We need a hot-swap power supply for our next datacenter switch. Two sit side by side and share the load, and a technician must be able to change one while the switch runs, one-handed and without tools. A thumb should release it with 25 N or less, and it has to survive a 150 N yank on the grip while still locked in. Keep it under 1.2 kg, and make it obvious which unit has failed. A dead unit must not drag its neighbour down. Plan on 50,000 a year. It's a mid-priced product: cost counts, but so do field failures.

The bay is fixed: 55.2 wide, 42 high, 325 mm deep. Its left wall has a retaining slot 10 mm long, starting 2.5 mm behind the mouth, 27 to 32 mm above the floor. At the back an upright card-edge socket reaches 16 mm forward. It takes a 1.6 mm card, 27.4 wide, centred 8.2 mm from the left wall, 6 to 33.4 mm above the floor, with its tip 320 mm from the mouth. Four contacts carry 12 V and four ground, 25 A each. A key 7 wide and 4 high fills the top left rear corner for 11 mm. The customer plugs in an ordinary C13 cord at the front, and it mustn't work loose.

Input is 100 to 240 V; output is 12 V at 90 A plus 3.3 V at 3 A standby. Air goes front to back, enters at up to 40 °C and may leave 25 K warmer at most. Ride through a 10 ms mains gap at full load. It must pass IEC 62368-1 and Class A emissions, installed. We do board assembly, winding, soldering, final assembly and test ourselves; regular suppliers cover machining, moulding, laser cutting, stamping, casting, forging, extrusion, springs, wire forming, film and foam converting, harnesses, plating and painting.

**Design reasoning**

**What the bay leaves me**

The bay fixes almost everything outside. I make the body 54.5 x 40 x 321.5 mm, which leaves 0.35 mm at each side, 1 mm above and below, and 3.5 mm behind. That ring of air is also a radio leak, so a conductive gasket goes on each of the four sides near the front. They are 2.3 mm high and sit in shallow seats. The long ones stand 1.8 mm proud and the side ones 1.2 mm, so the bay squeezes them by 35 and 37%. They enter the bay with 23 mm of travel left, while the card has only 12 mm of tongue, so the case is earthed before any contact mates.

The load cases are 90 A, 115 W of heat at 100 V, a 150 N pull against the lock, and 10 ms without mains.

**Where the fan and the boards go**

The fan could sit in front or behind. The mains inlet's flange is 31 mm wide and the case 52.9 mm inside, so a 36 mm fan doesn't fit beside it. The fan goes to the rear. A common 40 mm fan fails too, since the inside is 38.4 mm high. I take a 36 x 28 mm fan of 24 CFM. Foam pads close the gaps over and under it, and two film baffles close those on each side of the output card.

For a 20 K rise, 115 W needs 115 / (1.2 x 1005 x 0.020) = 4.8 l/s. I estimate 5 to 6.5 l/s through the filled case. The rear grille has 31 hexagons of 4.7 mm, 5.9 cm² in all, close to the fan's own annulus of 6.5 cm².

One flat board with a separate output connector would be simplest, but every 0.5 mΩ of joint costs 90² x 0.0005 = 4 W. Instead the output board stands upright on the left and its own gold-plated edge is the plug. The transformer's secondary pins leave sideways, straight into that board. Four 12 V contacts at 25 A give 100 A against 90.

The main board hangs from the roof on 4 mm standoffs and leaves about 32 mm below it. A 30 mm toroid stands upright in that. The bulk capacitor, 25 x 60 mm, has to lie down. Both stay on the left, and the finned heat sinks have an open lane on the right.

The capacitor follows from the mains gap. 470 µF falling from 389 to 296 V gives 15 J, and at about 1170 W that lasts 12.8 ms, or an estimated 11.3 ms from the ripple's valley. 390 µF would give about 9 ms there, too little.

For sharing, the output voltage droops slightly with load. MOSFETs in series with both outputs, among the small parts not drawn, are to open on reverse current, so that a failed unit can't pull the rails down.

**Keeping live metal off the case**

The heat sinks are live. Both end at x = 24.4 and the wall's inside is at 26.45, so a 0.4 mm polycarbonate liner runs between them. Its lower edge is 2.1 mm below the lowest fin. The path round it is 2.2 + 0.4 + 0.15 = 2.75 mm, against the 2.5 mm I need to earthed metal; straight down to a cover hook it is 2.6 mm. That isn't enough yet: a board 10% too thick takes 0.16 mm of it, so the lowest fin must be shortened. Two flat films cover the floor from 10 to 220 mm behind the front edge. The inlet's earth lead has an M4 screw of its own in the faceplate.

**A case from one thickness of sheet**

At 50,000 a year a progressive die pays. The chassis is roof and both walls in 0.8 mm zinc-plated steel; two covers close the floor. Chassis and covers take about 64,000 mm² of sheet, or 0.40 kg. Going to 1.2 mm would add 0.20 kg and use up the whole mass allowance.

The walls step in 0.85 mm behind the covers' flanges, so the outside stays flush. The covers hook into L slots, slide 4.5 mm and are held by four M2 earthing screws. The rear cover is separate because it carries the fan: it can lie beside the case on a loop of wire while the fan is plugged in.

The faceplate has to hold an inlet, handle, earth screw, lamps and five case screws, and still breathe. Folded sheet would need many added nuts, and plain plastic wouldn't shield. I die-cast it in zinc: 2.5 mm thick, with 4.1 mm hexagons and 0.9 mm webs. The inlet is a bought snap-in C14 in its 15 A version, since 1215 W at 100 V draws 12 A; the cord used there must be a 15 A one too.

**Lock and grip under one hand**

A sliding bolt needs a guide, a bolt and a return spring. A single leaf of 0.9 mm stainless spring strip does all three jobs, riveted inside the left wall. Its catch comes out through a slot and stands 2.3 mm proud, which leaves 1.6 mm in the bay's slot even with the unit pushed hard right. The rear of the catch is a ramp for going in; the front is square against a pull.

The thumb pushes a plastic cap toward the handle. The faceplate's notch stops the arm 3.65 mm from its free position, where the catch has moved in about 2.7 mm from rest and is inside the wall. Taking a mean width of 6.2 mm, the force is 3 x 193,000 x 0.377 x 5.7 / 40.5³ = 19 N; I call it 20 N. The root then sees 20 x 40.5 / 1.03 = 790 MPa, and the first rivet hole at most 20 x 42.5 / 0.675 = 1260; the strip yields at 1330. That 5% ignores the stress peak at the hole's edge, so the root must be widened there and its life under repeated presses worked out.

In a 150 N pull the bay pushes on the catch outside the leaf, which turns the tip outward onto the wall, not inward. With the unit pushed hard right the levers are about 3 and 7 mm. Adding both bending directions and the direct load on the 4.8 mm wide arm gives 690 + 305 + 35 = 1030 MPa. The bay's push lies 5.6 mm below the rivets, which are 8 mm apart, so each takes 75 N along and 105 N across, 129 N together. Less half the countersink, its hole bears 129 / (2.5 x 0.525) = 98 MPa; the sheet yields at 140 or more.

The handle is 4.5 mm stainless rod with legs 29 mm apart. As a simple beam it sees 150 x 29 / 4 / 8.95 = 122 MPa, and 304 yields at 190 or more. It stands 9.5 mm from the cap, so finger and thumb close on each other. A hook-and-loop strap on it ties the cord. Green and amber lamps in the face show the unit's state.

**Putting it together**

1. Clinch the standoffs and rivet the capped spring into the chassis; lay in the liner.
2. Build the boards and sinks as one block and lower it in. Screw the output board to its two wall seats first. The slots in those seats, and the main board's 3.2 mm holes on M2.5 screws, take up soldering scatter.
3. Fit the wired faceplate, then the front cover.
4. Plug in the fan and hook on the rear cover.
5. Add gaskets and labels, wind on the strap, then test earth bond and insulation.

**Check against the brief**

- Bay, slot and key: met, on the sizes given.
- Card position: right with the unit centred, but nothing holds its rear up in the 1 mm of play, so entry into the socket is to be tested. The card edge still has to be checked against the socket maker's drawing.
- Tool-free release: met. One-handed: to be tested, since the wound strap leaves a finger only 15 mm behind the grip. Thumb force: about 20 N of 25 by sum.
- 150 N pull: missed until the roof is stronger. Spring, rivets and handle hold by sum, but a pessimistic estimate has the chassis yielding locally beside a front standoff at 116 to 134 N. This is the first thing to pull. The roof must be made stronger beside that standoff, by a doubling plate or by moving the standoff; which of them reaches 150 N has to be worked out, and a move shifts the main board's hole too.
- Mass: about 1.0 kg of 1.2, to be weighed.
- Output, sharing, a swap under power and a dead neighbour: to be tested; the control loop has only simple sums behind it.
- 10 ms gap: missed with an ordinary can. It is 11.3 ms by sum at the nominal 470 µF, but a can more than about 9% under that would miss it. Ordinary cans may be 20% under, and 376 µF gives 12.8 x 376 / 470 - 1.5 = 8.7 ms. So this one must be bought to a guaranteed 430 µF at least, plus what it loses with age; that may take a longer can and crowd the boost choke. The loss over its life, the can's size and the choke's place have to be worked out, and the gap then tested.
- Exhaust: 15 to 20 K by estimate, limit 25; to be tested.
- 40 °C inlet: to be tested, with thin margins. The boost sink reaches about 90 °C against a 95 °C trip, and the 3.3 V converter about 124 °C against 125. An estimate can't vouch for 1 K, so that converter first needs more copper or a part with less loss.
- IEC 62368-1: missed with a thick board until the lowest fin is shortened; then to be tested.
- Class A: to be tested. The latch's slot and notch, the inlet, the card opening and the thin seams round the covers and faceplate are longer than the 8 mm I'd like; the bay covers only those behind its mouth. Their leakage has to be estimated first, and contact fingers added where it is too high.
- Cord: missed at low mains, since an ordinary 10 A cord carries full load only from about 120 V up; below that it takes a 15 A one, and an ordinary one could overheat. This stays open: the buyer has to say whether units for such mains may come with a 15 A C13 cord and a label calling for it. At 100 V it would carry 1215 / 100 = 12 A, so a lone unit would keep its 90 A of output; otherwise the output must be limited there. The strap's hold is to be tested.
- Failed unit visible: the lamps are there; to be tested once the supervisor's firmware is written.
- Cost: not costed.

Two more weak spots aren't settled. At 100 V and full load the single bulk capacitor carries about twice its 105 °C ripple rating, which is allowable only in moving air below about 60 °C. The air round it and its life have to be worked out, and a can of higher ripple rating bought if they fall short. The cover screws engage 0.75 of their diameter, all that a collar in this sheet gives; they only stop the covers sliding and earth them. Their stripping torque has to be measured before a tightening torque is set.

The model that follows still lacks the stronger roof, the guaranteed can, the shorter fin and the wider spring root. I won't release it until these, and the other open points above, are settled.

design.py (build123d, millimetres) builds the pieces and their assembly, and ends with product, the parts list, where each made piece names the folder of its shop programs. Its other words: bodies: what moves as one, the first standing still; joins: how the copies of a body hold; joints: a tree, each at 0 in the pose drawn; stops: copies that meet at the end of a range; cables: drawn only; order: each copy with the way it comes from, and how far; show: about six seconds of the product at work; stands: false if it is held, hung or bolted down; mounted: what a wall, door or bench holds; part_of: the larger machine; in_place: wound, tied or threaded where it sits; limbs: a latch, tab or flap that bends as part of its piece; yearly: how many are made in a year; spec: the ratings, loads, sizes and flows of such a product; tools: tool points with their payload. Part 1 of 2:

FILE: design.py
"""Slim 1U hot-swap power supply: 100-240 V in, 12 V 90 A out. It lies on its covers, so the boards hang from the chassis."""
import math

from build123d import *


# Case. x runs across, y back from the chassis' front edge, z up from the covers.
WIDTH, HEIGHT, LENGTH = 54.5, 40, 321.5
T, BEND_R = 0.8, 0.4
SIDE = WIDTH / 2
CORNER = T + BEND_R  # room that a square bend takes
FLANGE_H = 6.2  # the covers' flanges, flush with the walls
JOG, JOG_ANGLE, JOG_Z = T + 0.05, 30, FLANGE_H + 0.3  # the walls step in behind the flanges
JOG_TOP = JOG_Z + JOG / math.tan(math.radians(JOG_ANGLE))
EAR_L, RELIEF, RELIEF_Z = 9.5, 1.2, 8.5  # the walls' front ears stay flat
SEAM_Y, SEAM_GAP, FLANGE_END = 222, 0.3, 317
FRONT_HOOKS, REAR_HOOKS = [27.5, 57.3, 170.3], [SEAM_Y + 2, 298.8]
HOOK_W, HOOK_Z, HOOK_REACH, HOOK_WINDOW, SLIDE = 4, 2.75, 2.3, 9, 4.5  # hooks in L slots
HOOK_SLOT = (HOOK_Z - 0.05, HOOK_Z + CORNER + 0.15)
WINDOW_IN, WINDOW_Z = 1.6, 36.5  # windows through the bends
WINDOWS = [(1, 8, 6, WINDOW_Z), (1, 90.5, 5, 38), (-1, 31, 6, WINDOW_Z)]  # side, y, length, lower edge
SLIT = ((88, 93), (34.8, 36.6))  # y and z, under the right wall's second window
KEY_X, KEY_Y = -19.6, 312.5  # keying notch at the rear
KEY_Z = 36  # it ends above the host's socket
BAND_Y = 308  # the rear cover wraps onto the top as far as this
TOP_SCREWS, TOP_SCREW_Y = [-4.5, 9.1, 22.7], 7.3
SIDE_SCREW = (3.5, 5.3)  # y, z, in both walls
FRONT_LOCKS, REAR_LOCKS, LOCK_Z = [(-1, 42), (-1, 214)], [(-1, 270), (1, 270)], 3.8  # side and y of the screws that hold and earth each cover
SINK_DEPTH = 0.55  # countersinks in the sheet
CASE_HEAD, LOCK_HEAD, FAN_HEAD, RIVET_HEAD = 4.7, 3.6, 5.6, 3.6
COLLAR_H, CONE_ROOM = 0.7, 3.6  # the faceplate is countersunk too, so that the heads bear on the sheet
STOP, STOP_Y, TOP_STOP_X, COVER_STOPS = (4.2, 2.8, 0.6), 4.1, -12.8, [-21.3, 0, 21.3]  # lanced bridges behind the faceplate
BEAD, BEAD_X, BEADS = (17, 4, 1, 1.9), -14.7, [46.1 + 11.55 * k for k in range(3)]  # l, w, h, r
TIE, TIES = (3.8, 2.1, 0.6), [75.7, 79.1]
LABEL_SEAT, FRONT_SEAT_Y, REAR_SEAT_Y = (40, 80.5, 0.3, 1), 171.7, 270
REAR_SEAT = (40, 76.5, 0.3, 1)  # ends before the dimples
DIMPLE, DIMPLES, DIMPLE_Y = (2, 2, 0.3, 1), [-8, 0, 8], 311.2
STANDOFFS = [(-20.5, 19.8), (17.2, 70.6), (-11, 206), (19.5, 240)]  # the rear two are blind
STANDOFF_D, STANDOFF_HOLE, STANDOFF_L, BLIND_DEPTH = 4.2, 4.22, 4, 3.4
POSTS, POST = [(210, 15), (288, 31)], (7, 7, 2.2, 3.5)  # y, z of the seats for the output board
POST_SLOT = (4.1, 3.1)  # along z and y: takes up the scatter of the soldered boards

# Gaskets and labels
GASKET_Y, GASKET_W, GASKET_H, LONG_GASKET, SHORT_GASKET = 19.7, 6.5, 2.3, 30.5, 18.5
GASKET_Z = 19.8
SEAT_DEPTH, SIDE_SEAT_DEPTH = 0.5, 1.1  # the side gaskets suit a bay 55.2 wide, into which the catch reaches 1.6 or more
LIFT = GASKET_H - SEAT_DEPTH
LONG_SEAT, SHORT_SEAT = (LONG_GASKET + 1, GASKET_W + 2, SEAT_DEPTH, 0.5), (SHORT_GASKET + 0.4, GASKET_W + 2, SIDE_SEAT_DEPTH, 0.5)
LABEL_T, LABEL_R = 0.1, 1
RATING_LABEL, PATCH_LABEL, PATCH_AT = (38, 76), (13.5, 28), (-13.5, 177.5)
SERIAL_LABEL, SERIAL_AT = (6, 31), (-16, 114)

# Faceplate
FACE_Y, FACE_T, FACE_PLAY, FACE_ROUND = -1, 2.5, 0.3, 0.5
FACE_W, FACE_H = WIDTH - 2 * T - 0.1, HEIGHT - 2 * T - FACE_PLAY
FACE_AT = (0, (HEIGHT + FACE_PLAY) / 2)  # its screws draw it up
PARTING_Y = FACE_Y + FACE_ROUND + 0.1
RIM_T, RIM_Y = 1, STOP_Y - STOP[1] / 2 - FACE_PLAY
LEDGE_X, LEDGE_Z, LEDGE_Y = -8.5, 36, 11  # takes the top screws
LUG_X, LUG_Z, LUG_Y = 23.6, 8.6, 7.5  # take the side screws
NOTCH_X, NOTCH_Z = -21.9, 30.3
VENT_PITCH, VENT_WEB, VENT_ORIGIN, LOW_VENT_Z = 5, 0.9, (0.3, 35.8), 3.8
EARTH_AT, EARTH_BOSS_D, EARTH_Y, EARTH_TAP = (-20.8, 15.4), 8.2, 8.5, 6
LAMPS, LAMP_BOSS_D, LAMP_Y = [(-19.5, 9), (-19.5, 4.4)], 5.2, 2.5  # behind the strap
INLET_AT, INLET_CUT, INLET_FLANGE = (8, 18.4), (27.5, 20), (31, 23.5, 2.5)  # IEC 60320 C14, snap-in cut-out
C14_RECESS, C14_DEPTH, C14_PINS, INLET_BODY, INLET_TAB = (24.4, 16.4), 17, [(-7, 2, 12), (7, 2, 12), (0, -2, 15)], 16, 7
HANDLE_X, HANDLE_D, HANDLE_SPAN, HANDLE_OUT, HANDLE_R, HANDLE_TAP = -12.4, 4.5, 29, 25.5, 5.5, 7
STRAP_T, STRAP_W, STRAP_TURNS, STRAP_Z, STRAP_RISE = 1.4, 11.5, 5, 14, 3.5

# Latch
LEAF_T, LEAF_END, LEAF_TIP, ARM_W, ARM_Z, ROOT_W = 0.9, 44, -14.2, 4.8, 34.8, 7.6  # the leaf widens toward its root, to bend evenly
ARM_LOW, ARM_TOP = ARM_Z - ARM_W / 2, ARM_Z + ARM_W / 2
CATCH_Y, CATCH_L, CATCH_TIP, CATCH_LEG, CATCH_R, CATCH_ANGLE = 3, 8, 1.4, 3.2, 4 * LEAF_T, 45  # hard strip takes no tight, square bend
SLOT_L, SLOT_Z, CATCH_SLOT = CATCH_Y + CATCH_L + 0.6, (29.2, ARM_LOW + 0.3), (CATCH_Y - 0.5, 26.5)  # in the left wall; y and z of its deeper part
RIVETS, RIVET_D, RIVET_Z = [32, 40], 2.5, ARM_TOP - ROOT_W / 2
LATCH_ROOT = RIVETS[0] - 2
LEAF = [(LEAF_TIP, ARM_LOW), (SLOT_L, ARM_LOW), (LATCH_ROOT, ARM_TOP - ROOT_W), (LEAF_END, ARM_TOP - ROOT_W), (LEAF_END, ARM_TOP), (LEAF_TIP, ARM_TOP)]
CAP, CAP_Y, CAP_WINDOW, CAP_WINDOW_Y = (3.6, 10, 6.8), -5.5, (2.5, 1.8), -11
KEY_HOLE_Y, KEY_HOLE_D = -7.7, 2  # the cap's plastic runs through it
PIP_Y, PIP_D, PRELOAD = 2, 1.6, 0.25  # a pip bears on the wall and preloads the leaf
LATCH_SWING = math.degrees(math.atan((NOTCH_X + SIDE - T - LEAF_T) / (LATCH_ROOT - FACE_Y - FACE_ROUND)))

# Fan, grille and liners
FAN_S, FAN_T, FAN_PITCH, FAN_AT = 36, 28, 29.5, (5.5, 20.15)
FAN_PAD, FAN_PAD_X = (5, FAN_T, 1.6), -12.5  # foam that shuts the gaps over and under the fan, squeezed by a third
GRILLE_W, GRILLE_AF, GRILLE_PITCH = 38, 4.7, 5.6
GRILLE_EDGE, GRILLE_EDGE_Z = SIDE - T - SEAM_GAP, (RELIEF_Z, HEIGHT - 2)  # above the step, it reaches out to the right wall
BAND_X = [FAN_AT[0] + s * (GRILLE_W / 2 + SEAM_GAP) for s in (-1, 1)]
FAN_SCREWS = [(FAN_AT[0] + i * FAN_PITCH / 2, FAN_AT[1] + k * FAN_PITCH / 2) for i in (-1, 1) for k in (-1, 1)]
FILM_T, FILM_R, LINER_X, LINER_Z, LINER_Y, LINER_LEFT, LINER_HOLE = 0.4, 0.5, 25.45, 4, (26, 236), (46, 202), 5
COVER_LINER, COVER_LINER_Y = (49, 136), 152
FILTER_LINER, FILTER_LINER_Y = (49, 78), 49  # lies on the beads, under the inlet's tabs and the line filter
SLEEVE_D, SLEEVE_BORE, SLEEVE_Y, SLEEVE_Z = 3.4, 2.6, (46, 196), 7.5  # takes the lamps' wires past the mains side, clear of the cover's hooks
SLEEVE_X = FILM_T - LINER_X + SLEEVE_D / 2
BAFFLE_Y, BAFFLE_FOOT, BAFFLE_H, FLAP_L, FLAP_ANGLE, FLAP_CORNER = 302, 5, 38, 9, 45, (4.5, 7)  # the flaps are drawn 0.5 into the wall and the fan

# Boards. On each, X is the case's y; Y is the case's x on the main board and its z on the upright ones
PCB = 1.6
MAIN_Z, CONTROL_X, SPACER_L = HEIGHT - STANDOFF_L, -4.6, 4
OUTPUT_X = -SIDE + T + POST[2] + SPACER_L
CARD_TOP, HEADER_DROP, PITCH = MAIN_Z - PCB - 0.2, 4.04, 2.54
HEADER_Z = MAIN_Z - PCB - HEADER_DROP
# Card edge for a high-power socket: 1.6 card, 8 power positions of 25 A at 2.54, 2 x 5 signals at 1.27, a housing 9.3 x 33.4 at most
TONGUE_X, EDGE_X, TONGUE, LEAD_IN = 308, 320, (5, 32.4), 1.5
MAIN_OUTLINE = [(16, -23.7), (246, -23.7), (246, 24.5), (16, 24.5)]
CONTROL_OUTLINE = [(166.5, 4), (213, 4), (213, CARD_TOP), (166.5, CARD_TOP)]
OUTPUT_OUTLINE = [(165.5, 2.4), (TONGUE_X, 2.4), (TONGUE_X, TONGUE[0]), (EDGE_X - LEAD_IN, TONGUE[0]), (EDGE_X, TONGUE[0] + LEAD_IN), (EDGE_X, TONGUE[1] - LEAD_IN),
                  (EDGE_X - LEAD_IN, TONGUE[1]), (TONGUE_X, TONGUE[1]), (TONGUE_X, 37.6), (248, 37.6), (248, CARD_TOP), (165.5, CARD_TOP)]
BOARD_R, BOARD_HOLE, FLOAT_HOLE, SPACER_HOLE = 0.6, 2.7, 3.2, 3.7  # the main board floats on its standoffs until the output board lies on its seats
BOOST_ROW, BRIDGE_ROW, TAB_Y, TAB_Z, PAD_T, PASTE_T = 7, 9.5, 2.4, 18, 0.5, 0.1  # the semiconductors' leads, backs and screws
BOOST_FACE, BRIDGE_FACE = (row + TAB_Y + PAD_T for row in (BOOST_ROW, BRIDGE_ROW))
SINK_EDGE, SINK_BASE, FIN_T, FIN_PITCH = 24.4, 4, 1, 2.6
FINS = [TAB_Z + s * (2 + FIN_PITCH * k) for s, ks in ((-1, range(5, -1, -1)), (1, range(4))) for k in ks]  # clear of the screws; the sinks are live, and keep 2.5 from the case round the liner's edge
FOOT_Y, FOOT_W, FOOT_H, UNDERCUT = 2, 5, FINS[2] + FIN_T / 2, 3  # the foot stands back from the face, 3 or more from pads and tracks
BRIDGE_X, BOOST_X, DIODE_X, LEGS = 90, 111, 129, [150 + 17.5 * k for k in range(4)]
BOOST_SINK = ((77, 138), [BRIDGE_X, BOOST_X, DIODE_X], [84, DIODE_X], BOOST_FACE)  # ends, semiconductors, feet, face
BRIDGE_SINK = ((141, 211), LEGS, [159, 194], BRIDGE_FACE)
FILTER_AT, CHOKE_AT, BULK_AT, TRANSFORMER_AT, OUTPUT_CHOKE_AT = (48, 1.5), (81, -7), (163, -12), (232, -1.5), (262, 20)
CONTROL_HEADER_X, STANDBY_HEADER_X, SECONDARY_Z = 169.5, 168.5, 18.4
BULK_D, BULK_L = 25, 60  # its vent keeps 5 from the boost choke
MAINS_AT, FUSE_AT, FAN_SOCKET_AT, LAMP_SOCKET_AT = (28.5, 19.5), (28.5, 0), (263.5, 6.6), (203.5, 9.5)
FLYBACK_AT = (191, 11.5)

# Leads of the large parts: (places about the part's origin, hole)
MAINS_LEADS = ([(0, 0), (8, 0)], 1.9)
FUSE_LEADS = ([(0, 13.5), (0, -13.5)], 1.5)
MOSFET_LEADS = ([(-5.45, 0), (0, 0), (5.45, 0)], 1.5)
DIODE_LEADS = ([(-5.45, 0), (5.45, 0)], 1.5)
BRIDGE_LEADS = ([(5.08 * k - 7.62, 0) for k in range(4)], 1.5)
FILTER_LEADS = ([(-5, 9), (5, 9), (-5, -9), (5, -9)], 1.5)
CHOKE_LEADS = ([(-10.6, 2), (10.6, 2)], 1.7)
BULK_LEADS = ([(0, 5), (0, -5)], 1.3)
PRIMARY_LEADS = ([(-5, 14.5), (-12, 14.5)], 2)  # wide, as the transformer is soldered to the output board first
SECONDARY_LEADS = ([(x, y) for x in (-9, 0, 9) for y in (-2.75, 2.75)], 3.5)
OUTPUT_CHOKE_LEADS = ([(x, y) for x in (-7, 7) for y in (-3, 3)], 3.5)
FLYBACK_LEADS = ([(-7, 3.8 * k - 5.7) for k in range(4)] + [(7, -3.8), (7, 3.8)], 1)
CONTROL_PINS = ([(PITCH * k, 0) for k in range(17) if k not in (1, 4, 14)], 1)  # pins left out for creepage
STANDBY_PINS = ([(PITCH * k, 0) for k in range(7) if k != 1], 1)
MAIN_PARTS = {"J1": (MAINS_AT, MAINS_LEADS), "F1": (FUSE_AT, FUSE_LEADS), "D1": ((BRIDGE_X, BOOST_ROW), BRIDGE_LEADS), "Q1": ((BOOST_X, BOOST_ROW), MOSFET_LEADS),
              "D2": ((DIODE_X, BOOST_ROW), DIODE_LEADS), **{f"Q{k + 2}": ((x, BRIDGE_ROW), MOSFET_LEADS) for k, x in enumerate(LEGS)},
              "L1": (FILTER_AT, FILTER_LEADS), "L2": (CHOKE_AT, CHOKE_LEADS), "C1": (BULK_AT, BULK_LEADS), "T1": (TRANSFORMER_AT, PRIMARY_LEADS),
              "J2": ((CONTROL_HEADER_X, CONTROL_X + PCB + PITCH / 2), CONTROL_PINS), "J3": ((STANDBY_HEADER_X, OUTPUT_X + PCB + PITCH / 2), STANDBY_PINS)}
CONTROL_PARTS = {"J1": ((CONTROL_HEADER_X, HEADER_Z), CONTROL_PINS)}
OUTPUT_PARTS = {"J1": ((STANDBY_HEADER_X, HEADER_Z), STANDBY_PINS), "T1": ((TRANSFORMER_AT[0], SECONDARY_Z), SECONDARY_LEADS), "L1": (OUTPUT_CHOKE_AT, OUTPUT_CHOKE_LEADS),
                "T2": (FLYBACK_AT, FLYBACK_LEADS)}
SINK_FEET = [(x, y + FOOT_Y + FOOT_W / 2) for _, _, feet, y in (BOOST_SINK, BRIDGE_SINK) for x in feet]
MAIN_SCREWS = [(y, x) for x, y in STANDOFFS]

MIN, MID, MAX = Align.MIN, Align.CENTER, Align.MAX
UP, DOWN = (MID, MID, MIN), (MID, MID, MAX)


def top(x, y):
    """Places on the case's outside, with z pointing into it."""
    return Plane((x, y, HEIGHT), (1, 0, 0), (0, 0, -1)).location


def bottom(x, y):
    return Location((x, y, 0))


def wall(side, y, z, inset=0):
    return Plane((side * (SIDE - inset), y, z), (0, 0, 1), (-side, 0, 0)).location


def rear(x, z):
    return Plane((x, LENGTH, z), (1, 0, 0), (0, -1, 0)).location


CASE_SCREWS = [top(x, TOP_SCREW_Y) for x in TOP_SCREWS] + [wall(s, *SIDE_SCREW) for s in (1, -1)]


def section(points, t=T, r=BEND_R):
    """A bent sheet seen edge on, about its middle line."""
    with BuildSketch() as sketch:
        with BuildLine():
            FilletPolyline(*points, radius=r + t / 2)
        trace(line_width=t)
    return sketch.sketch


def block(xs, ys, zs, mode=Mode.SUBTRACT):
    """A box between two x, two y and two z."""
    with Locations((sum(xs) / 2, sum(ys) / 2, sum(zs) / 2)):
        Box(*(abs(b - a) for a, b in (xs, ys, zs)), mode=mode)


def emboss(places, length, width, h, r):
    """A pad pressed inward, with walls at 45 degrees."""
    with BuildPart() as pad:
        with BuildSketch():
            Circle(r + h) if length == width == 2 * r else RectangleRounded(length + 2 * h, width + 2 * h, r + h)
        extrude(amount=h, taper=45)
    with Locations(*places):
        add(pad.part.moved(Pos(Z=T)))
        add(pad.part, mode=Mode.SUBTRACT)


def bridge(places, length, width, h):
    """A strip cut along both sides and pressed inward."""
    with BuildPart() as hump:
        with BuildSketch(Plane.XZ):
            Trapezoid(length, h, 45, align=(MID, MIN))
        extrude(amount=width / 2, both=True)
    with Locations(*places):
        add(hump.part.moved(Pos(Z=T)))
        add(hump.part, mode=Mode.SUBTRACT)


def countersink(places, head):
    with Locations(*places):
        Cone(head / 2, head / 2 - SINK_DEPTH, SINK_DEPTH, align=UP, mode=Mode.SUBTRACT)
        Cylinder(head / 2 - SINK_DEPTH, T, align=UP, mode=Mode.SUBTRACT)


def make_chassis():
    x, z = SIDE - T / 2, HEIGHT - T / 2
    right = [(x, z), (x, JOG_TOP), (x - JOG, JOG_Z), (x - JOG, CORNER)]
    with BuildPart() as chassis:
        with BuildSketch(Plane.XZ.offset(-LENGTH)):
            add(section([(-u, v) for u, v in right[::-1]] + right))
        extrude(amount=LENGTH - EAR_L - RELIEF)
        with BuildSketch(Plane.XZ):
            add(section([(-x, 0), (-x, z), (x, z), (x, 0)]))
        extrude(amount=-EAR_L - RELIEF)
        block((-SIDE, SIDE), (EAR_L, EAR_L + RELIEF), (0, RELIEF_Z))
        for y in FRONT_HOOKS + REAR_HOOKS:  # L slots
            block((-SIDE, SIDE), (y + SLIDE / 2, y + 1.5 * SLIDE), (0, HOOK_Z))
            block((-SIDE, SIDE), (y - SLIDE / 2, y + 1.5 * SLIDE), HOOK_SLOT)
        for side, y, length, low in WINDOWS:
            block((side * (SIDE - WINDOW_IN), side * SIDE), (y - length / 2, y + length / 2), (low, HEIGHT))
        block((SIDE - T, SIDE), *SLIT)
        block((-SIDE, -SIDE + T), (0, SLOT_L), SLOT_Z)
        block((-SIDE, -SIDE + T), (CATCH_SLOT[0], SLOT_L), (CATCH_SLOT[1], SLOT_Z[1]))
        block((-SIDE, KEY_X), (KEY_Y, LENGTH), (KEY_Z, HEIGHT))
        block(BAND_X, (BAND_Y - SEAM_GAP, LENGTH), (HEIGHT - T, HEIGHT))
        emboss([top(0, GASKET_Y)], *LONG_SEAT)
        emboss([wall(s, GASKET_Y, GASKET_Z) for s in (-1, 1)], *SHORT_SEAT)
        emboss([wall(-1, *p) for p in POSTS], *POST)
        bridge([top(TOP_STOP_X, STOP_Y)], *STOP)
        countersink(CASE_SCREWS, CASE_HEAD)
        countersink([wall(-1, y, RIVET_Z) for y in RIVETS], RIVET_HEAD)
        with Locations(*[top(*p) for p in STANDOFFS]):
            Cylinder(STANDOFF_HOLE / 2, T, align=UP, mode=Mode.SUBTRACT)
        with BuildSketch(*[wall(-1, *p, POST[2]) for p in POSTS]):
            SlotOverall(*POST_SLOT)
        extrude(amount=T, mode=Mode.SUBTRACT)
        with Locations(*[wall(*p, LOCK_Z, JOG) for p in FRONT_LOCKS + REAR_LOCKS]):  # collars, tapped M2
            Cylinder(1 + T / 2, T + COLLAR_H, align=UP)
            Cylinder(1, T + COLLAR_H, align=UP, mode=Mode.SUBTRACT)
    return chassis.part


def tray(start, end, hooks):
    """A cover's floor and flanges, with hooks turned in from the flanges."""
    x, root = SIDE - T / 2, HOOK_Z + CORNER
    with BuildPart() as part:
        with BuildSketch(Plane.XZ.offset(-end)):
            add(section([(-x, FLANGE_H), (-x, T / 2), (x, T / 2), (x, FLANGE_H)]))
        extrude(amount=end - start)
        for y in hooks:
            for s in (-1, 1):
                block((s * (SIDE - WINDOW_IN), s * SIDE), (y - HOOK_WINDOW / 2, y + HOOK_WINDOW / 2), (0, root))
                with BuildSketch(Plane.XZ.offset(-y)):
                    add(section([(s * x, FLANGE_H), (s * x, HOOK_Z + T / 2), (s * (SIDE - HOOK_REACH), HOOK_Z + T / 2)]))
                extrude(amount=HOOK_W / 2, both=True)
    return part.part

def make_front_cover():
    with BuildPart() as cover:
        add(tray(EAR_L + SEAM_GAP, SEAM_Y - SEAM_GAP, FRONT_HOOKS))
        block((CORNER - SIDE, SIDE - CORNER), (0, EAR_L + SEAM_GAP), (0, T), Mode.ADD)
        emboss([bottom(0, GASKET_Y)], *LONG_SEAT)
        emboss([bottom(0, FRONT_SEAT_Y)], *LABEL_SEAT)
        emboss([bottom(BEAD_X, y) for y in BEADS], *BEAD)
        bridge([bottom(x, STOP_Y) for x in COVER_STOPS], *STOP)
        bridge([bottom(BEAD_X, y) for y in TIES], *TIE)
        countersink([wall(*p, LOCK_Z) for p in FRONT_LOCKS], LOCK_HEAD)
    return cover.part

def grille_holes():
    """The hexagons over the fan, clear of its screws."""
    cells = [(FAN_AT[0] + GRILLE_PITCH * (i + k % 2 / 2), FAN_AT[1] + GRILLE_PITCH * k * math.sqrt(3) / 2) for i in range(-3, 4) for k in range(-3, 4)]
    return [p for p in cells if math.dist(p, FAN_AT) < 16 and min(math.dist(p, s) for s in FAN_SCREWS) > 6.1]


def make_rear_cover():
    left = FAN_AT[0] - GRILLE_W / 2
    with BuildPart() as cover:
        add(tray(SEAM_Y, FLANGE_END, REAR_HOOKS))
        with BuildSketch(Plane.YZ.offset(left)):  # the grille, and the band on top
            add(section([(FLANGE_END, T / 2), (LENGTH - T / 2, T / 2), (LENGTH - T / 2, HEIGHT - T / 2), (BAND_Y, HEIGHT - T / 2)]))
        extrude(amount=GRILLE_W)
        block((CORNER - SIDE, left - RELIEF), (FLANGE_END, LENGTH), (0, T), Mode.ADD)
        block((left, GRILLE_EDGE), (LENGTH - T, LENGTH), GRILLE_EDGE_Z, Mode.ADD)
        with BuildSketch(Plane.XZ.offset(-LENGTH)):
            with Locations(*grille_holes()):
                RegularPolygon(GRILLE_AF / 2, 6, major_radius=False, rotation=30)
        extrude(amount=T, mode=Mode.SUBTRACT)
        emboss([bottom(0, REAR_SEAT_Y)], *REAR_SEAT)
        emboss([bottom(x, DIMPLE_Y) for x in DIMPLES], *DIMPLE)
        countersink([rear(*p) for p in FAN_SCREWS], FAN_HEAD)
        countersink([wall(*p, LOCK_Z) for p in REAR_LOCKS], LOCK_HEAD)
    return cover.part


HANDLE_ENDS = [(HANDLE_X, HEIGHT / 2 + s * HANDLE_SPAN / 2) for s in (-1, 1)]


def face(y):
    return Plane.XZ.offset(-y)


def honeycomb(x, z, fields):
    """Hexagons on a grid through x, z, trimmed to fields of (x0, z0, x1, z1)."""
    with BuildSketch() as comb:
        with Locations(*[(x + i * VENT_PITCH * math.sqrt(3) / 2, z + (i % 2 / 2 - k) * VENT_PITCH) for i in range(-6, 7) for k in range(8)]):
            RegularPolygon((VENT_PITCH - VENT_WEB) / 2, 6, major_radius=False)
        add(Sketch() + [Pos(x0, z0) * Rectangle(x1 - x0, z1 - z0, align=MIN, mode=Mode.PRIVATE) for x0, z0, x1, z1 in fields], mode=Mode.INTERSECT)
    return comb.sketch


def vents():
    with BuildSketch() as sketch:
        add(honeycomb(*VENT_ORIGIN, [(-6.3, 31.15, 24.5, 35.5), (-20.4, 28.3, -16, 37.9), (-24.9, 8.7, -8.4, 28.3), (-16, 28.3, -8.4, 30.6), (-10.9, 28.3, -5.8, 32.8)]))
        add(honeycomb(VENT_ORIGIN[0], LOW_VENT_Z, [(-8.4, 2.2, LUG_X, 5.8)]))
        cells = [f for f in sketch.faces() if f.area > 2.2 and f.distance_to(EARTH_AT) > EARTH_BOSS_D / 2 and min(f.distance_to(p) for p in LAMPS) > 3.4]
    return Sketch(cells)


def faceplate_outline():
    with BuildSketch() as outline:
        with Locations(FACE_AT):
            Rectangle(FACE_W, FACE_H)
        with Locations((NOTCH_X, NOTCH_Z)):
            Rectangle(SIDE, SIDE, align=(MAX, MIN), mode=Mode.SUBTRACT)
        fillet(outline.vertices(), 0.8)
    return outline.sketch


def faceplate_casting():
    back = FACE_Y + FACE_T
    with BuildPart() as plate:
        with BuildSketch(face(FACE_Y)):
            add(faceplate_outline())
        extrude(amount=FACE_Y - LEDGE_Y)
        with BuildSketch(face(back)):  # hollowed from behind, round the rim, ledge, lugs and bosses
            with Locations(FACE_AT):
                Rectangle(FACE_W - 2 * RIM_T, FACE_H - 2 * RIM_T)
            with Locations((LEDGE_X, LEDGE_Z)):
                Rectangle(WIDTH, HEIGHT, align=MIN, mode=Mode.SUBTRACT)
            with Locations((0, LUG_Z)), GridLocations(2 * LUG_X + WIDTH, 0, 2, 1):
                Rectangle(WIDTH, HEIGHT, align=(MID, MAX), mode=Mode.SUBTRACT)
        extrude(amount=-LEDGE_Y, mode=Mode.SUBTRACT)
        block((-SIDE, SIDE), (LUG_Y, LEDGE_Y), (0, LEDGE_Z))
        block((-SIDE, SIDE), (RIM_Y, LEDGE_Y), (LUG_Z, LEDGE_Z))
        block((-LUG_X, LUG_X), (RIM_Y, LEDGE_Y), (0, LUG_Z))
        block((-SIDE, LEDGE_X), (RIM_Y, LEDGE_Y), (LEDGE_Z, HEIGHT))
        for places, d, y in (([EARTH_AT], EARTH_BOSS_D, EARTH_Y), (LAMPS, LAMP_BOSS_D, LAMP_Y)):
            with BuildSketch(face(back)):
                with Locations(*places):
                    Circle(d / 2)
            extrude(amount=back - y)
        with BuildSketch(face(FACE_Y)):
            add(vents())
            with Locations(INLET_AT):
                RectangleRounded(*INLET_CUT, 2)
            with Locations(*HANDLE_ENDS):
                Circle(BOARD_HOLE / 2)
            with Locations(*LAMPS):
                Circle(1.6)
        extrude(amount=FACE_Y - LAMP_Y, mode=Mode.SUBTRACT)
        with Locations(face(EARTH_Y) * Pos(EARTH_AT)):  # cored, so that the thread lies in sound metal
            Cylinder(1.3, EARTH_TAP, align=UP, mode=Mode.SUBTRACT)
        draft([f for f in plate.faces() if abs(f.normal_at().Y) < 0.01], Plane((0, PARTING_Y, 0), z_dir=(0, 1, 0)), 1)
        fillet(plate.faces().sort_by(Axis.Y)[0].outer_wire().edges(), FACE_ROUND)
    return plate.part


def make_faceplate():
    with BuildPart() as plate:
        add(faceplate_casting())
        with Locations(*[p * Pos(Z=T) for p in CASE_SCREWS]):  # tapped M2.5
            Cylinder(1.25, 3.7, align=UP, mode=Mode.SUBTRACT)
            Cone(CONE_ROOM / 2, 0, CONE_ROOM / 2, align=UP, mode=Mode.SUBTRACT)
        with Locations(face(EARTH_Y) * Pos(EARTH_AT)):  # tapped M4
            Cylinder(2, EARTH_TAP, align=UP, mode=Mode.SUBTRACT)
    return plate.part


def make_handle():
    with BuildPart() as handle:
        with BuildLine(Plane.YZ):
            FilletPolyline((0, -HANDLE_SPAN / 2), (-HANDLE_OUT, -HANDLE_SPAN / 2), (-HANDLE_OUT, HANDLE_SPAN / 2), (0, HANDLE_SPAN / 2), radius=HANDLE_R)
        with BuildSketch(Plane.XZ):
            with Locations((0, -HANDLE_SPAN / 2)):
                Circle(HANDLE_D / 2)
        sweep()
        with BuildSketch(Plane.XZ):  # tapped M2.5
            with GridLocations(0, HANDLE_SPAN, 1, 2):
                Circle(1.25)
        extrude(amount=HANDLE_TAP, mode=Mode.SUBTRACT)
    return handle.part


def make_strap():
    """Hook-and-loop tape, wound in half turns about two centres; the inner turns stand higher."""
    with BuildPart() as strap:
        for k in range(2 * STRAP_TURNS):
            r, drop = HANDLE_D / 2 + k * STRAP_T / 2, STRAP_RISE * min(k / 6, 1)
            with BuildSketch(Plane.XY.offset(STRAP_RISE - drop)):
                with Locations((0, k % 2 * STRAP_T / 2)):
                    Circle(r + STRAP_T - 0.15)
                    Circle(r, mode=Mode.SUBTRACT)
                Rectangle(50, 50, align=(MIN if k % 2 else MAX, MID), mode=Mode.INTERSECT)
            extrude(amount=STRAP_W)
    return strap.part


def make_latch_spring():
    """About its own origin, the leaf's outer face lies on x = 0."""
    bend = (-CATCH_R, CATCH_Y, ARM_LOW)
    with BuildPart() as leaf:
        with BuildSketch(Plane.YZ):
            Polygon(*LEAF, align=None)
            with Locations(*[(y, RIVET_Z) for y in RIVETS]):
                Circle(RIVET_D / 2 + 0.05, mode=Mode.SUBTRACT)
            with Locations((KEY_HOLE_Y, ARM_Z)):
                Circle(KEY_HOLE_D / 2, mode=Mode.SUBTRACT)
        extrude(amount=LEAF_T)
        with BuildSketch(Plane.XY.offset(ARM_LOW)):  # the catch, turned out from the lower edge
            with Locations((0, CATCH_Y)):
                Rectangle(LEAF_T, CATCH_L, align=MIN)
        revolve(axis=Axis(bend, (0, 1, 0)), revolution_arc=CATCH_ANGLE)
        with BuildSketch(Location(bend, (0, CATCH_ANGLE, 0)) * Plane.YZ.offset(CATCH_R).location):  # a ramp going in, a square front against a pull
            Polygon((0, 0), (0, -CATCH_LEG), (CATCH_TIP, -CATCH_LEG), (CATCH_L, 0), align=None)
        extrude(amount=LEAF_T)
        with Locations(Plane.YZ * Pos(PIP_Y, ARM_Z, LEAF_T)):
            Cylinder(PIP_D / 2, LEAF_T + PRELOAD, align=DOWN)
            Cylinder(PIP_D / 2, PRELOAD, align=DOWN, mode=Mode.SUBTRACT)
    return leaf.part


def cap_window():
    """Left by the pin that steadies the spring in the mould."""
    with BuildPart() as window:
        with BuildSketch(Plane.YZ.offset(LEAF_T)):
            with Locations((CAP_WINDOW_Y, ARM_Z)):
                Rectangle(*CAP_WINDOW)
        extrude(amount=CAP[0], taper=-1)
    return window.part


def make_latch_cap():
    """Moulded over the spring's tip, about the same origin."""
    thick, length, high = CAP
    with BuildPart() as cap:
        with BuildSketch(Plane.YZ.offset(LEAF_T / 2)):
            with Locations((CAP_Y - length / 2, ARM_Z)):
                RectangleRounded(length, high, 0.8)
        extrude(amount=thick / 2, both=True, taper=1)
        fillet(cap.faces().filter_by(Plane.YZ).edges(), 0.6)
        add([cap_window(), make_latch_spring()], mode=Mode.SUBTRACT)
    return cap.part


GASKET_SECTION = [(GASKET_W / 2 * math.cos(math.radians(a)), GASKET_H * math.sin(math.radians(a))) for a in range(0, 181, 15)]


def gasket(length):
    """Plated fabric on a D of foam, stuck down by its flat side."""
    with BuildPart() as strip:
        with BuildSketch(Plane.YZ):
            Ellipse(GASKET_W / 2, GASKET_H)
            split(bisect_by=Plane.XZ, keep=Keep.BOTTOM)
        extrude(amount=length / 2, both=True)
    return strip.part


def make_long_gasket():
    return gasket(LONG_GASKET)


def make_short_gasket():
    return gasket(SHORT_GASKET)


def die_cut(width, length, t, r=LABEL_R):
    with BuildPart() as sheet:
        with BuildSketch():
            RectangleRounded(width, length, r)
        extrude(amount=t)
    return sheet.part


def make_rating_label():
    return die_cut(*RATING_LABEL, LABEL_T)


def make_patch_label():
    return die_cut(*PATCH_LABEL, LABEL_T)


def make_serial_label():
    return die_cut(*SERIAL_LABEL, LABEL_T)


def make_cover_liner():
    return die_cut(*COVER_LINER, FILM_T)


def make_filter_liner():
    return die_cut(*FILTER_LINER, FILM_T)


def make_fan_pad():
    return die_cut(*FAN_PAD)


def make_baffle():
    """A film flap that keeps the fan from drawing its own air back. Its corners slope, to ride over wall and fan."""
    flap = Location((0, 0, FILM_T / 2), (0, FLAP_ANGLE - 180, 0))
    with BuildPart() as baffle:
        with BuildSketch(Plane.XZ):
            add(section([(BAFFLE_FOOT, FILM_T / 2), (0, FILM_T / 2), tuple((flap * Pos(FLAP_L)).position)[::2]], FILM_T, FILM_R))
        extrude(amount=BAFFLE_H / 2, both=True)
        with BuildSketch(flap):
            with Locations(*[(FLAP_L, s * BAFFLE_H / 2) for s in (-1, 1)]):
                Polygon(*[(i * FLAP_CORNER[0], k * FLAP_CORNER[1]) for i, k in ((1, 0), (0, 1), (-1, 0), (0, -1))], align=None)
        extrude(amount=FILM_T, both=True, mode=Mode.SUBTRACT)
    return baffle.part


THERMAL_PAD, THERMAL_PAD_HOLE = (17, 26), (0, 4, 3.2)


def make_thermal_pad():
    with BuildPart() as pad:
        add(die_cut(*THERMAL_PAD, PAD_T))
        with Locations(THERMAL_PAD_HOLE[:2]):
            Hole(THERMAL_PAD_HOLE[2] / 2)
    return pad.part


def make_liner():
    x, z = LINER_X - FILM_T / 2, HEIGHT - T - FILM_T / 2
    with BuildPart() as liner:
        with BuildSketch(face(LINER_Y[1])):
            add(section([(-x, LINER_Z), (-x, z), (x, z), (x, LINER_Z)], FILM_T, FILM_R))
        extrude(amount=LINER_Y[1] - LINER_Y[0])
        for ys in zip(LINER_Y, LINER_LEFT):  # clear of the latch and the output board's seat
            block((-SIDE, FILM_T + FILM_R - LINER_X), ys, (0, HEIGHT))
        with Locations(*[top(*p) for p in STANDOFFS[1:3]]):
            Cylinder(LINER_HOLE / 2, 2 * T, align=UP, mode=Mode.SUBTRACT)
    return liner.part


def sink_section(face_y):
    """The foot lies on y = 0 and the semiconductors' face on x = 0."""
    with BuildSketch() as profile:
        with Locations((0, UNDERCUT)):
            Rectangle(SINK_BASE, FINS[-1] - UNDERCUT, align=MIN)
        with Locations((FOOT_Y, 0)):
            Rectangle(FOOT_W, FOOT_H, align=MIN)
        for z in FINS:
            root = 0 if z > FOOT_H else FOOT_Y
            with Locations((root, z)):
                Rectangle(SINK_EDGE - face_y - root, FIN_T, align=(MIN, MID))
    return profile.sketch


def heat_sink(ends, parts, feet, face_y):
    with BuildPart() as sink:
        with BuildSketch(Plane.YZ.offset(ends[0])):
            add(sink_section(face_y))
        extrude(amount=ends[1] - ends[0])
        with Locations(*[Plane.XZ * Pos(x, TAB_Z) for x in parts]):  # tapped M3
            Hole(1.5)
        with Locations(*[(x, FOOT_Y + FOOT_W / 2) for x in feet]):  # tapped M2.5
            Cylinder(1.25, 6, align=UP, mode=Mode.SUBTRACT)
    return sink.part


def make_boost_sink():
    return heat_sink(*BOOST_SINK)


def make_bridge_sink():
    return heat_sink(*BRIDGE_SINK)


def board(outline, parts, *screws):
    """screws: (places, hole) for each kind."""
    with BuildPart() as pcb:
        with BuildSketch() as sketch:
            Polygon(*outline, align=None)
            fillet(sketch.vertices(), BOARD_R)
            for at, (leads, hole) in parts.values():
                with Locations(at), Locations(*leads):
                    Circle(hole / 2, mode=Mode.SUBTRACT)
            for places, hole in screws:
                with Locations(*places):
                    Circle(hole / 2, mode=Mode.SUBTRACT)
        extrude(amount=PCB)
    return pcb.part


def make_main_board():
    return board(MAIN_OUTLINE, MAIN_PARTS, (MAIN_SCREWS, FLOAT_HOLE), (SINK_FEET, BOARD_HOLE))


def make_control_board():
    return board(CONTROL_OUTLINE, CONTROL_PARTS)


def make_output_board():
    return board(OUTPUT_OUTLINE, OUTPUT_PARTS, (POSTS, SPACER_HOLE))


# Bought parts. Those on a board stand on z = 0, with their leads through it
def leads(places, hole, up):
    with Locations(*[(x, y, -PCB - 1.2) for x, y in places]):
        Cylinder(hole / 2 - 0.15, PCB + 1.2 + up, align=UP)


def power_package(width, thick, high, pins, back=TAB_Y):
    with BuildPart() as package:
        block((-width / 2, width / 2), (back - thick, back), (3, 3 + high), Mode.ADD)
        with Locations(Plane.XZ * Pos(0, TAB_Z)):
            Hole(1.8)
        leads(*pins, 3)
    return package.part


def make_mosfet():
    return power_package(15.8, 5, 21, MOSFET_LEADS)  # TO-247


def make_boost_diode():
    return power_package(15.8, 5, 21, DIODE_LEADS)  # TO-247, two leads


GBU = (22, 3.8, 18.5)  # an insulated package


def make_bridge_rectifier():
    return power_package(*GBU, BRIDGE_LEADS, TAB_Y + PAD_T - PASTE_T)


def make_thermal_paste():
    with BuildPart() as film:
        block((-GBU[0] / 2, GBU[0] / 2), (-PASTE_T, 0), (UNDERCUT, UNDERCUT + GBU[2]), Mode.ADD)
        with Locations(Plane.XZ * Pos(0, TAB_Z)):
            Hole(1.8)
    return film.part


def make_fuse():
    """IEC 60127-2, 5 x 20, with leaded caps, in a shrunk sleeve."""
    with BuildPart() as fuse:
        with Locations(Plane.XZ * Pos(0, 3.5)):
            Cylinder(3, 22)
            Cylinder(0.6, 2 * FUSE_LEADS[0][0][1])
        leads(*FUSE_LEADS, 4.2)
    return fuse.part


def toroid(d, bore, thick, pins, turn):
    """A wound ring standing on its base plate, with its axis along y before it is turned."""
    with BuildPart() as choke:
        with Locations(Location((0, 0, 1 + d / 2), (90, turn, 0))):
            Cylinder(d / 2, thick)
            Cylinder(bore / 2, thick, mode=Mode.SUBTRACT)
        fillet(choke.edges().filter_by(GeomType.CIRCLE), 3)
        with Locations(Rot(Z=turn)):
            Box(d - 1, thick - 1, 1.5, align=UP)
        leads(*pins, 9)
    return choke.part


def make_filter_choke():
    return toroid(25, 9, 14, FILTER_LEADS, 90)

def make_boost_choke():
    return toroid(30, 9, 17, CHOKE_LEADS, 0)


def make_bulk_capacitor():
    """It lies along -x, with its leads bent down."""
    with BuildPart() as can:
        with Locations(Plane.YZ * Pos(0, BULK_D / 2, -2)):
            Cylinder(BULK_D / 2, BULK_L, align=DOWN)
        fillet(can.edges().filter_by(GeomType.CIRCLE), 1)
        leads(*BULK_LEADS, BULK_D / 2)
        for x, y in BULK_LEADS[0]:
            block((-2, 0.6), (y - 0.6, y + 0.6), (BULK_D / 2 - 0.5, BULK_D / 2 + 0.5), Mode.ADD)
    return can.part

def make_transformer():
    """A PQ32/30 core on a base. The secondary's pins leave sideways, into the output board, on which two ribs of the bobbin stand."""
    reach, middle = TRANSFORMER_AT[1] - OUTPUT_X + 1.2, MAIN_Z - PCB - SECONDARY_Z
    with BuildPart() as transformer:
        block((-14, 14), (-11, 16), (0, 1), Mode.ADD)
        block((-16, 16), (-11, 11), (1, 31.4), Mode.ADD)
        block((-13.7, 13.7), (-11, 11), (5.5, 26.9))
        with Locations((0, 0, 5.5)):
            Cylinder(13.3, 21.4, align=UP)
        block((-12, 12), (-13.5, 0), (middle - 5, middle + 5), Mode.ADD)
        for x in (-4.5, 4.5):
            block((x - 0.75, x + 0.75), (OUTPUT_X + PCB - TRANSFORMER_AT[1], 0), (middle - 5, middle + 5), Mode.ADD)
        with Locations(*[Plane.XZ * Pos(x, middle + z) for x, z in SECONDARY_LEADS[0]]):
            Cylinder(SECONDARY_LEADS[1] / 2 - 0.1, reach, align=UP)
        leads(PRIMARY_LEADS[0], 1.5, 8)
    return transformer.part


def make_standby_transformer():
    """An EFD15 core lying on its bobbin."""
    with BuildPart() as transformer:
        Box(16, 15, 2, align=UP)
        Box(14, 15, 6, align=UP)
        Box(9, 11, 8, align=UP)
        leads(*FLYBACK_LEADS, 1)
    return transformer.part


def make_output_choke():
    """Flat wire on edge in a powder-iron pot."""
    with BuildPart() as choke:
        Box(21, 20, 19, align=UP)
        fillet(choke.edges().filter_by(Axis.Z), 2)
        block((-10.5, 10.5), (-6.5, 6.5), (3, 16))
        with Locations((0, 0, 3)):
            Cylinder(10, 13, align=UP)
        leads(*OUTPUT_CHOKE_LEADS, 3)
    return choke.part


def header(places, hole):
    """Right-angle pin header: the short legs go through the card, the long ones up into the main board."""
    with BuildPart() as strip:
        block((-PITCH / 2, places[-1][0] + PITCH / 2), (HEADER_DROP - PITCH, HEADER_DROP), (0, PITCH), Mode.ADD)
        for x, _ in places:
            block((x - 0.32, x + 0.32), (-0.32, 0.32), (-PCB - 1, PITCH / 2), Mode.ADD)
            block((x - 0.32, x + 0.32), (-0.32, HEADER_DROP + PCB + 1.2), (PITCH / 2 - 0.32, PITCH / 2 + 0.32), Mode.ADD)
    return strip.part


def make_control_header():
    return header(*CONTROL_PINS)


def make_standby_header():
    return header(*STANDBY_PINS)


def make_inlet():
    """IEC 60320 C14, snap-in. The flange's back lies on z = 0, and the earth pin is the lower one."""
    (w, h), front = C14_RECESS, INLET_FLANGE[2]
    with BuildPart() as inlet:
        with BuildSketch() as flange:
            Rectangle(*INLET_FLANGE[:2])
            fillet(flange.vertices(), 5)
        extrude(amount=front)
        fillet(inlet.faces().sort_by(Axis.Z)[-1].edges(), 1.2)
        with BuildSketch():
            RectangleRounded(INLET_CUT[0] - 0.2, INLET_CUT[1] - 0.2, 2.2)
        extrude(amount=-INLET_BODY)
        with BuildSketch(Plane.XY.offset(front)) as recess:
            Rectangle(w, h)
            chamfer(recess.vertices().group_by(Axis.Y)[0], 4.6)
            fillet(recess.vertices().group_by(Axis.Y)[-1], 2.5)
        extrude(amount=-C14_DEPTH, mode=Mode.SUBTRACT)
        for s in (-1, 1):  # snaps behind the panel
            with BuildSketch(Plane.XZ):
                Polygon(*[(s * (INLET_CUT[0] / 2 + x), -FACE_T - z) for x, z in ((-0.5, 0.05), (0.7, 0.05), (-0.5, 7))], align=None)
            extrude(amount=4, both=True)
        add(make_inlet_pins(), mode=Mode.SUBTRACT)
    return inlet.part


def make_inlet_pins():
    floor = INLET_FLANGE[2] - C14_DEPTH
    with BuildPart() as pins:
        for x, y, length in C14_PINS:
            block((x - 1, x + 1), (y - 2, y + 2), (-INLET_BODY, floor + length), Mode.ADD)
            chamfer(pins.faces().filter_by(Plane.XY).sort_by_distance((x, y, floor + length))[0].edges(), 0.5)
            block((x - 0.4, x + 0.4), (y - 2.4, y + 2.4), (-INLET_BODY - INLET_TAB, -INLET_BODY), Mode.ADD)
    return pins.part


FAN_BORE, FAN_HUB = 34.4, 19


def make_fan_frame():
    """Ribbed, so its sides are flat. The outlet, with the struts, lies on z = 0."""
    with BuildPart() as frame:
        with BuildSketch():
            RectangleRounded(FAN_S, FAN_S, 3)
            Circle(FAN_BORE / 2, mode=Mode.SUBTRACT)
            with GridLocations(FAN_PITCH, FAN_PITCH, 2, 2):
                Circle(1.75, mode=Mode.SUBTRACT)
        extrude(amount=FAN_T)
        Cylinder(FAN_HUB / 2, 2.5, align=UP)
        with PolarLocations(FAN_HUB / 2 - 1, 3, 30):
            Box((FAN_BORE - FAN_HUB) / 2 + 1.3, 2, 2.5, align=(MIN, MID, MIN))
    return frame.part


def make_fan_rotor():
    with BuildPart() as blade:
        for r, lean in ((FAN_HUB / 2 - 2.5, 68), (FAN_BORE / 2, 52)):
            with BuildSketch(Plane((r, 0, FAN_T * 0.6), (0, math.cos(math.radians(lean)), math.sin(math.radians(lean))), (1, 0, 0))):
                Rectangle(18, 0.9)
        loft()
        Cylinder(FAN_BORE / 2 - 0.5, FAN_T, align=UP, mode=Mode.INTERSECT)
    with BuildPart() as rotor:
        with Locations((0, 0, 2.9)):
            Cylinder(FAN_HUB / 2, FAN_T - 3.4, align=UP)
        fillet(rotor.edges().group_by(Axis.Z)[-1], 2)
        with PolarLocations(0, 5):
            add(blade.part)
    return rotor.part


def flat_screw(d, length, head, cone=SINK_DEPTH):
    """Countersunk head with a hexalobular socket, undercut unless its cone is given; its top lies on z = 0."""
    with BuildPart() as screw:
        Cone(head / 2 - cone, head / 2, cone, align=DOWN)
        Cylinder(d / 2, length, align=DOWN)
        with BuildSketch():
            Circle(0.19 * head)
            with PolarLocations(0.19 * head, 6):
                Circle(0.06 * head)
        extrude(amount=-SINK_DEPTH * 0.9, mode=Mode.SUBTRACT)
    return screw.part


def pan_screw(d, length, head, high):
    """ISO 7045."""
    with BuildPart() as screw:
        Cylinder(head / 2, high, align=UP)
        fillet(screw.edges().group_by(Axis.Z)[-1], high / 2)
        Cylinder(d / 2, length, align=DOWN)
        with Locations((0, 0, high)), PolarLocations(0, 2, angular_range=180):
            Box(d, 0.6, high * 0.6, align=DOWN, mode=Mode.SUBTRACT)
    return screw.part


def sleeve(bore, *steps):
    """A round part along z, from steps of (diameter, from, to)."""
    with BuildPart() as part:
        for d, low, high in steps:
            with Locations((0, 0, low)):
                Cylinder(d / 2, high - low, align=UP)
        Hole(bore / 2)
    return part.part


def make_standoff(depth):
    """Self-clinching, tapped M2.5 from the far end."""
    with BuildPart() as standoff:
        Cylinder(STANDOFF_HOLE / 2 + 0.04, T, align=UP)
        Cylinder(STANDOFF_D / 2, STANDOFF_L, align=UP)
        with Locations((0, 0, STANDOFF_L)):
            Hole(1.25, depth)
    return standoff.part


def make_rivet():
    """Countersunk and tubular, as set."""
    with BuildPart() as rivet:
        Cone(RIVET_HEAD / 2, RIVET_D / 2, SINK_DEPTH, align=UP)
        add(sleeve(1.7, (RIVET_D, 0, T + LEAF_T), (4, T + LEAF_T, T + LEAF_T + 0.5)))
        Hole(0.85)
    return rivet.part


def make_lamp():
    with BuildPart() as lamp:
        Cylinder(1.5, 5.16, align=UP)
        fillet(lamp.edges().group_by(Axis.Z)[-1], 1.4)
        Cylinder(1.9, 1, align=UP)
        with GridLocations(PITCH, 0, 2, 1):
            Box(0.5, 0.5, 4, align=DOWN)
    return lamp.part


LUG_T, WASHER_T, EARTH_LUG_L, EARTH_LUG_ANGLE = 0.75, 0.5, 11, -35


def make_earth_lug():
    with BuildPart() as lug:
        Cylinder(4, LUG_T, align=UP)
        block((0, 7), (-1.4, 1.4), (0, LUG_T), Mode.ADD)
        with Locations(Plane.YZ * Pos(0, 1.65, EARTH_LUG_L)):
            Cylinder(1.65, 4.8, align=DOWN)
            Cylinder(0.9, 4.8, align=DOWN, mode=Mode.SUBTRACT)
        Hole(2.15)
    return lug.part


def make_toothed_washer():
    with BuildPart() as washer:
        add(sleeve(4.3, (8, 0, WASHER_T)))
        with PolarLocations(4, 8):
            Box(1.8, 1, 2 * WASHER_T, mode=Mode.SUBTRACT)
    return washer.part


MAIN = Plane((0, 0, MAIN_Z), (0, 1, 0), (0, 0, -1)).location
CONTROL, OUTPUT = Plane.YZ.offset(CONTROL_X).location, Plane.YZ.offset(OUTPUT_X).location
FLIP = Rot(X=180)
CASE_CONE, LOCK_CONE = (CASE_HEAD - 2.5) / 2, (LOCK_HEAD - 2) / 2
EARTH = Plane((EARTH_AT[0], EARTH_Y, EARTH_AT[1]), (1, 0, 0), (0, 1, 0)).location * Rot(Z=-EARTH_LUG_ANGLE)


def on_main(x, y, z=0):
    return MAIN * Pos(x, y, PCB + z)


if __name__ == "__main__":
    case_screw, lock_screw, fan_screw = flat_screw(2.5, 4, CASE_HEAD, CASE_CONE), flat_screw(2, 3, LOCK_HEAD, LOCK_CONE), flat_screw(4, 10, FAN_HEAD)
    seat_screw, board_screw, sink_screw, handle_screw = (pan_screw(2.5, length, 5, 2.1) for length in (4, 5, 6, 8))
    earth_screw, part_screw = pan_screw(4, 6, 8, 3.1), pan_screw(3, 10, 5.6, 2.4)
    board_washer, tab_washer = sleeve(2.7, (6, 0, WASHER_T)), sleeve(3.2, (7, 0, WASHER_T))
    backs = [(BOOST_X, BOOST_FACE), (DIODE_X, BOOST_FACE), *[(x, BRIDGE_FACE) for x in LEGS]]
    tabs = [on_main(x, y, TAB_Z) * Rot(X=90) for x, y in [(BRIDGE_X, BOOST_FACE - PASTE_T - GBU[1])] + [(x, y - PAD_T - 5) for x, y in backs]]
    standoff, blind_standoff, spacer = make_standoff(STANDOFF_L), make_standoff(BLIND_DEPTH), sleeve(2.5, (5.5, -SPACER_L, 0), (SPACER_HOLE - 0.1, 0, PCB - 0.1))
    mosfet, pad, rivet, lamp, baffle = make_mosfet(), make_thermal_pad(), make_rivet(), make_lamp(), make_baffle()
    long_gasket, short_gasket, label = make_long_gasket(), make_short_gasket(), make_rating_label()
    inlet_place, fan_place = face(FACE_Y) * Pos(INLET_AT), rear(*FAN_AT) * Pos(Z=T)
    assembly = Compound(children=[
        Location() * make_chassis(),  # Chassis-1
        Location() * make_front_cover(),  # Front cover-1
        Location() * make_rear_cover(),  # Rear cover-1
        Location() * make_faceplate(),  # Faceplate-1
        Pos(HANDLE_X, FACE_Y, HEIGHT / 2) * make_handle(),  # Handle-1
        Pos(HANDLE_X, FACE_Y - HANDLE_OUT, STRAP_Z) * make_strap(),  # Cord strap-1
        inlet_place * make_inlet(),  # Inlet-1
        inlet_place * make_inlet_pins(),  # Inlet pins-1
        Pos(T - SIDE) * make_latch_spring(),  # Latch spring-1
        Pos(T - SIDE) * make_latch_cap(),  # Latch cap-1
        *[wall(-1, y, RIVET_Z) * rivet for y in RIVETS],  # Rivet
        *[p * Pos(Z=SEAT_DEPTH) * FLIP * long_gasket for p in (top(0, GASKET_Y), bottom(0, GASKET_Y))],  # Long gasket
        *[wall(s, GASKET_Y, GASKET_Z, SIDE_SEAT_DEPTH) * FLIP * short_gasket for s in (-1, 1)],  # Short gasket
        *[Pos(0, y, LABEL_SEAT[2] - LABEL_T) * label for y in (FRONT_SEAT_Y, REAR_SEAT_Y)],  # Rating label
        Pos(*PATCH_AT, HEIGHT) * make_patch_label(),  # Patch label-1
        Pos(*SERIAL_AT, -LABEL_T) * make_serial_label(),  # Serial label-1
        *[p * FLIP * case_screw for p in CASE_SCREWS],  # Case screw
        *[wall(*p, LOCK_Z) * FLIP * lock_screw for p in FRONT_LOCKS + REAR_LOCKS],  # Cover screw
        *[face(FACE_Y + FACE_T) * Pos(p) * FLIP * handle_screw for p in HANDLE_ENDS],  # Handle screw
        face(LAMP_Y + 1) * Pos(LAMPS[0]) * lamp,  # OK lamp-1
        face(LAMP_Y + 1) * Pos(LAMPS[1]) * lamp,  # Fault lamp-1
        EARTH * make_toothed_washer(),  # Toothed washer-1
        EARTH * Pos(Z=WASHER_T) * make_earth_lug(),  # Earth lug-1
        EARTH * Pos(Z=WASHER_T + LUG_T) * earth_screw,  # Earth screw-1
        *[top(*p) * standoff for p in STANDOFFS[:2]],  # Standoff
        *[top(*p) * blind_standoff for p in STANDOFFS[2:]],  # Blind standoff
        Location() * make_liner(),  # Liner-1
        Pos(0, COVER_LINER_Y, T + LABEL_SEAT[2]) * make_cover_liner(),  # Cover liner-1
        Pos(0, FILTER_LINER_Y, T + BEAD[2]) * make_filter_liner(),  # Filter liner-1
        Pos(SLEEVE_X, 0, SLEEVE_Z) * Rot(X=-90) * sleeve(SLEEVE_BORE, (SLEEVE_D, *SLEEVE_Y)),  # Wire sleeve-1
        MAIN * make_main_board(),  # Main board-1
        CONTROL * make_control_board(),  # Control board-1
        OUTPUT * make_output_board(),  # Output board-1
        *[on_main(*p) * board_washer for p in MAIN_SCREWS],  # Board washer
        *[on_main(*p, WASHER_T) * board_screw for p in MAIN_SCREWS],  # Board screw
        *[wall(-1, *p, POST[2]) * FLIP * seat_screw for p in POSTS],  # Seat screw
        *[OUTPUT * Pos(p) * spacer for p in POSTS],  # Spacer
        on_main(0, BOOST_FACE) * make_boost_sink(),  # Boost sink-1
        on_main(0, BRIDGE_FACE) * make_bridge_sink(),  # Bridge sink-1
        *[MAIN * Pos(p) * FLIP * sink_screw for p in SINK_FEET],  # Sink screw
        on_main(BRIDGE_X, BOOST_ROW) * make_bridge_rectifier(),  # Rectifier-1
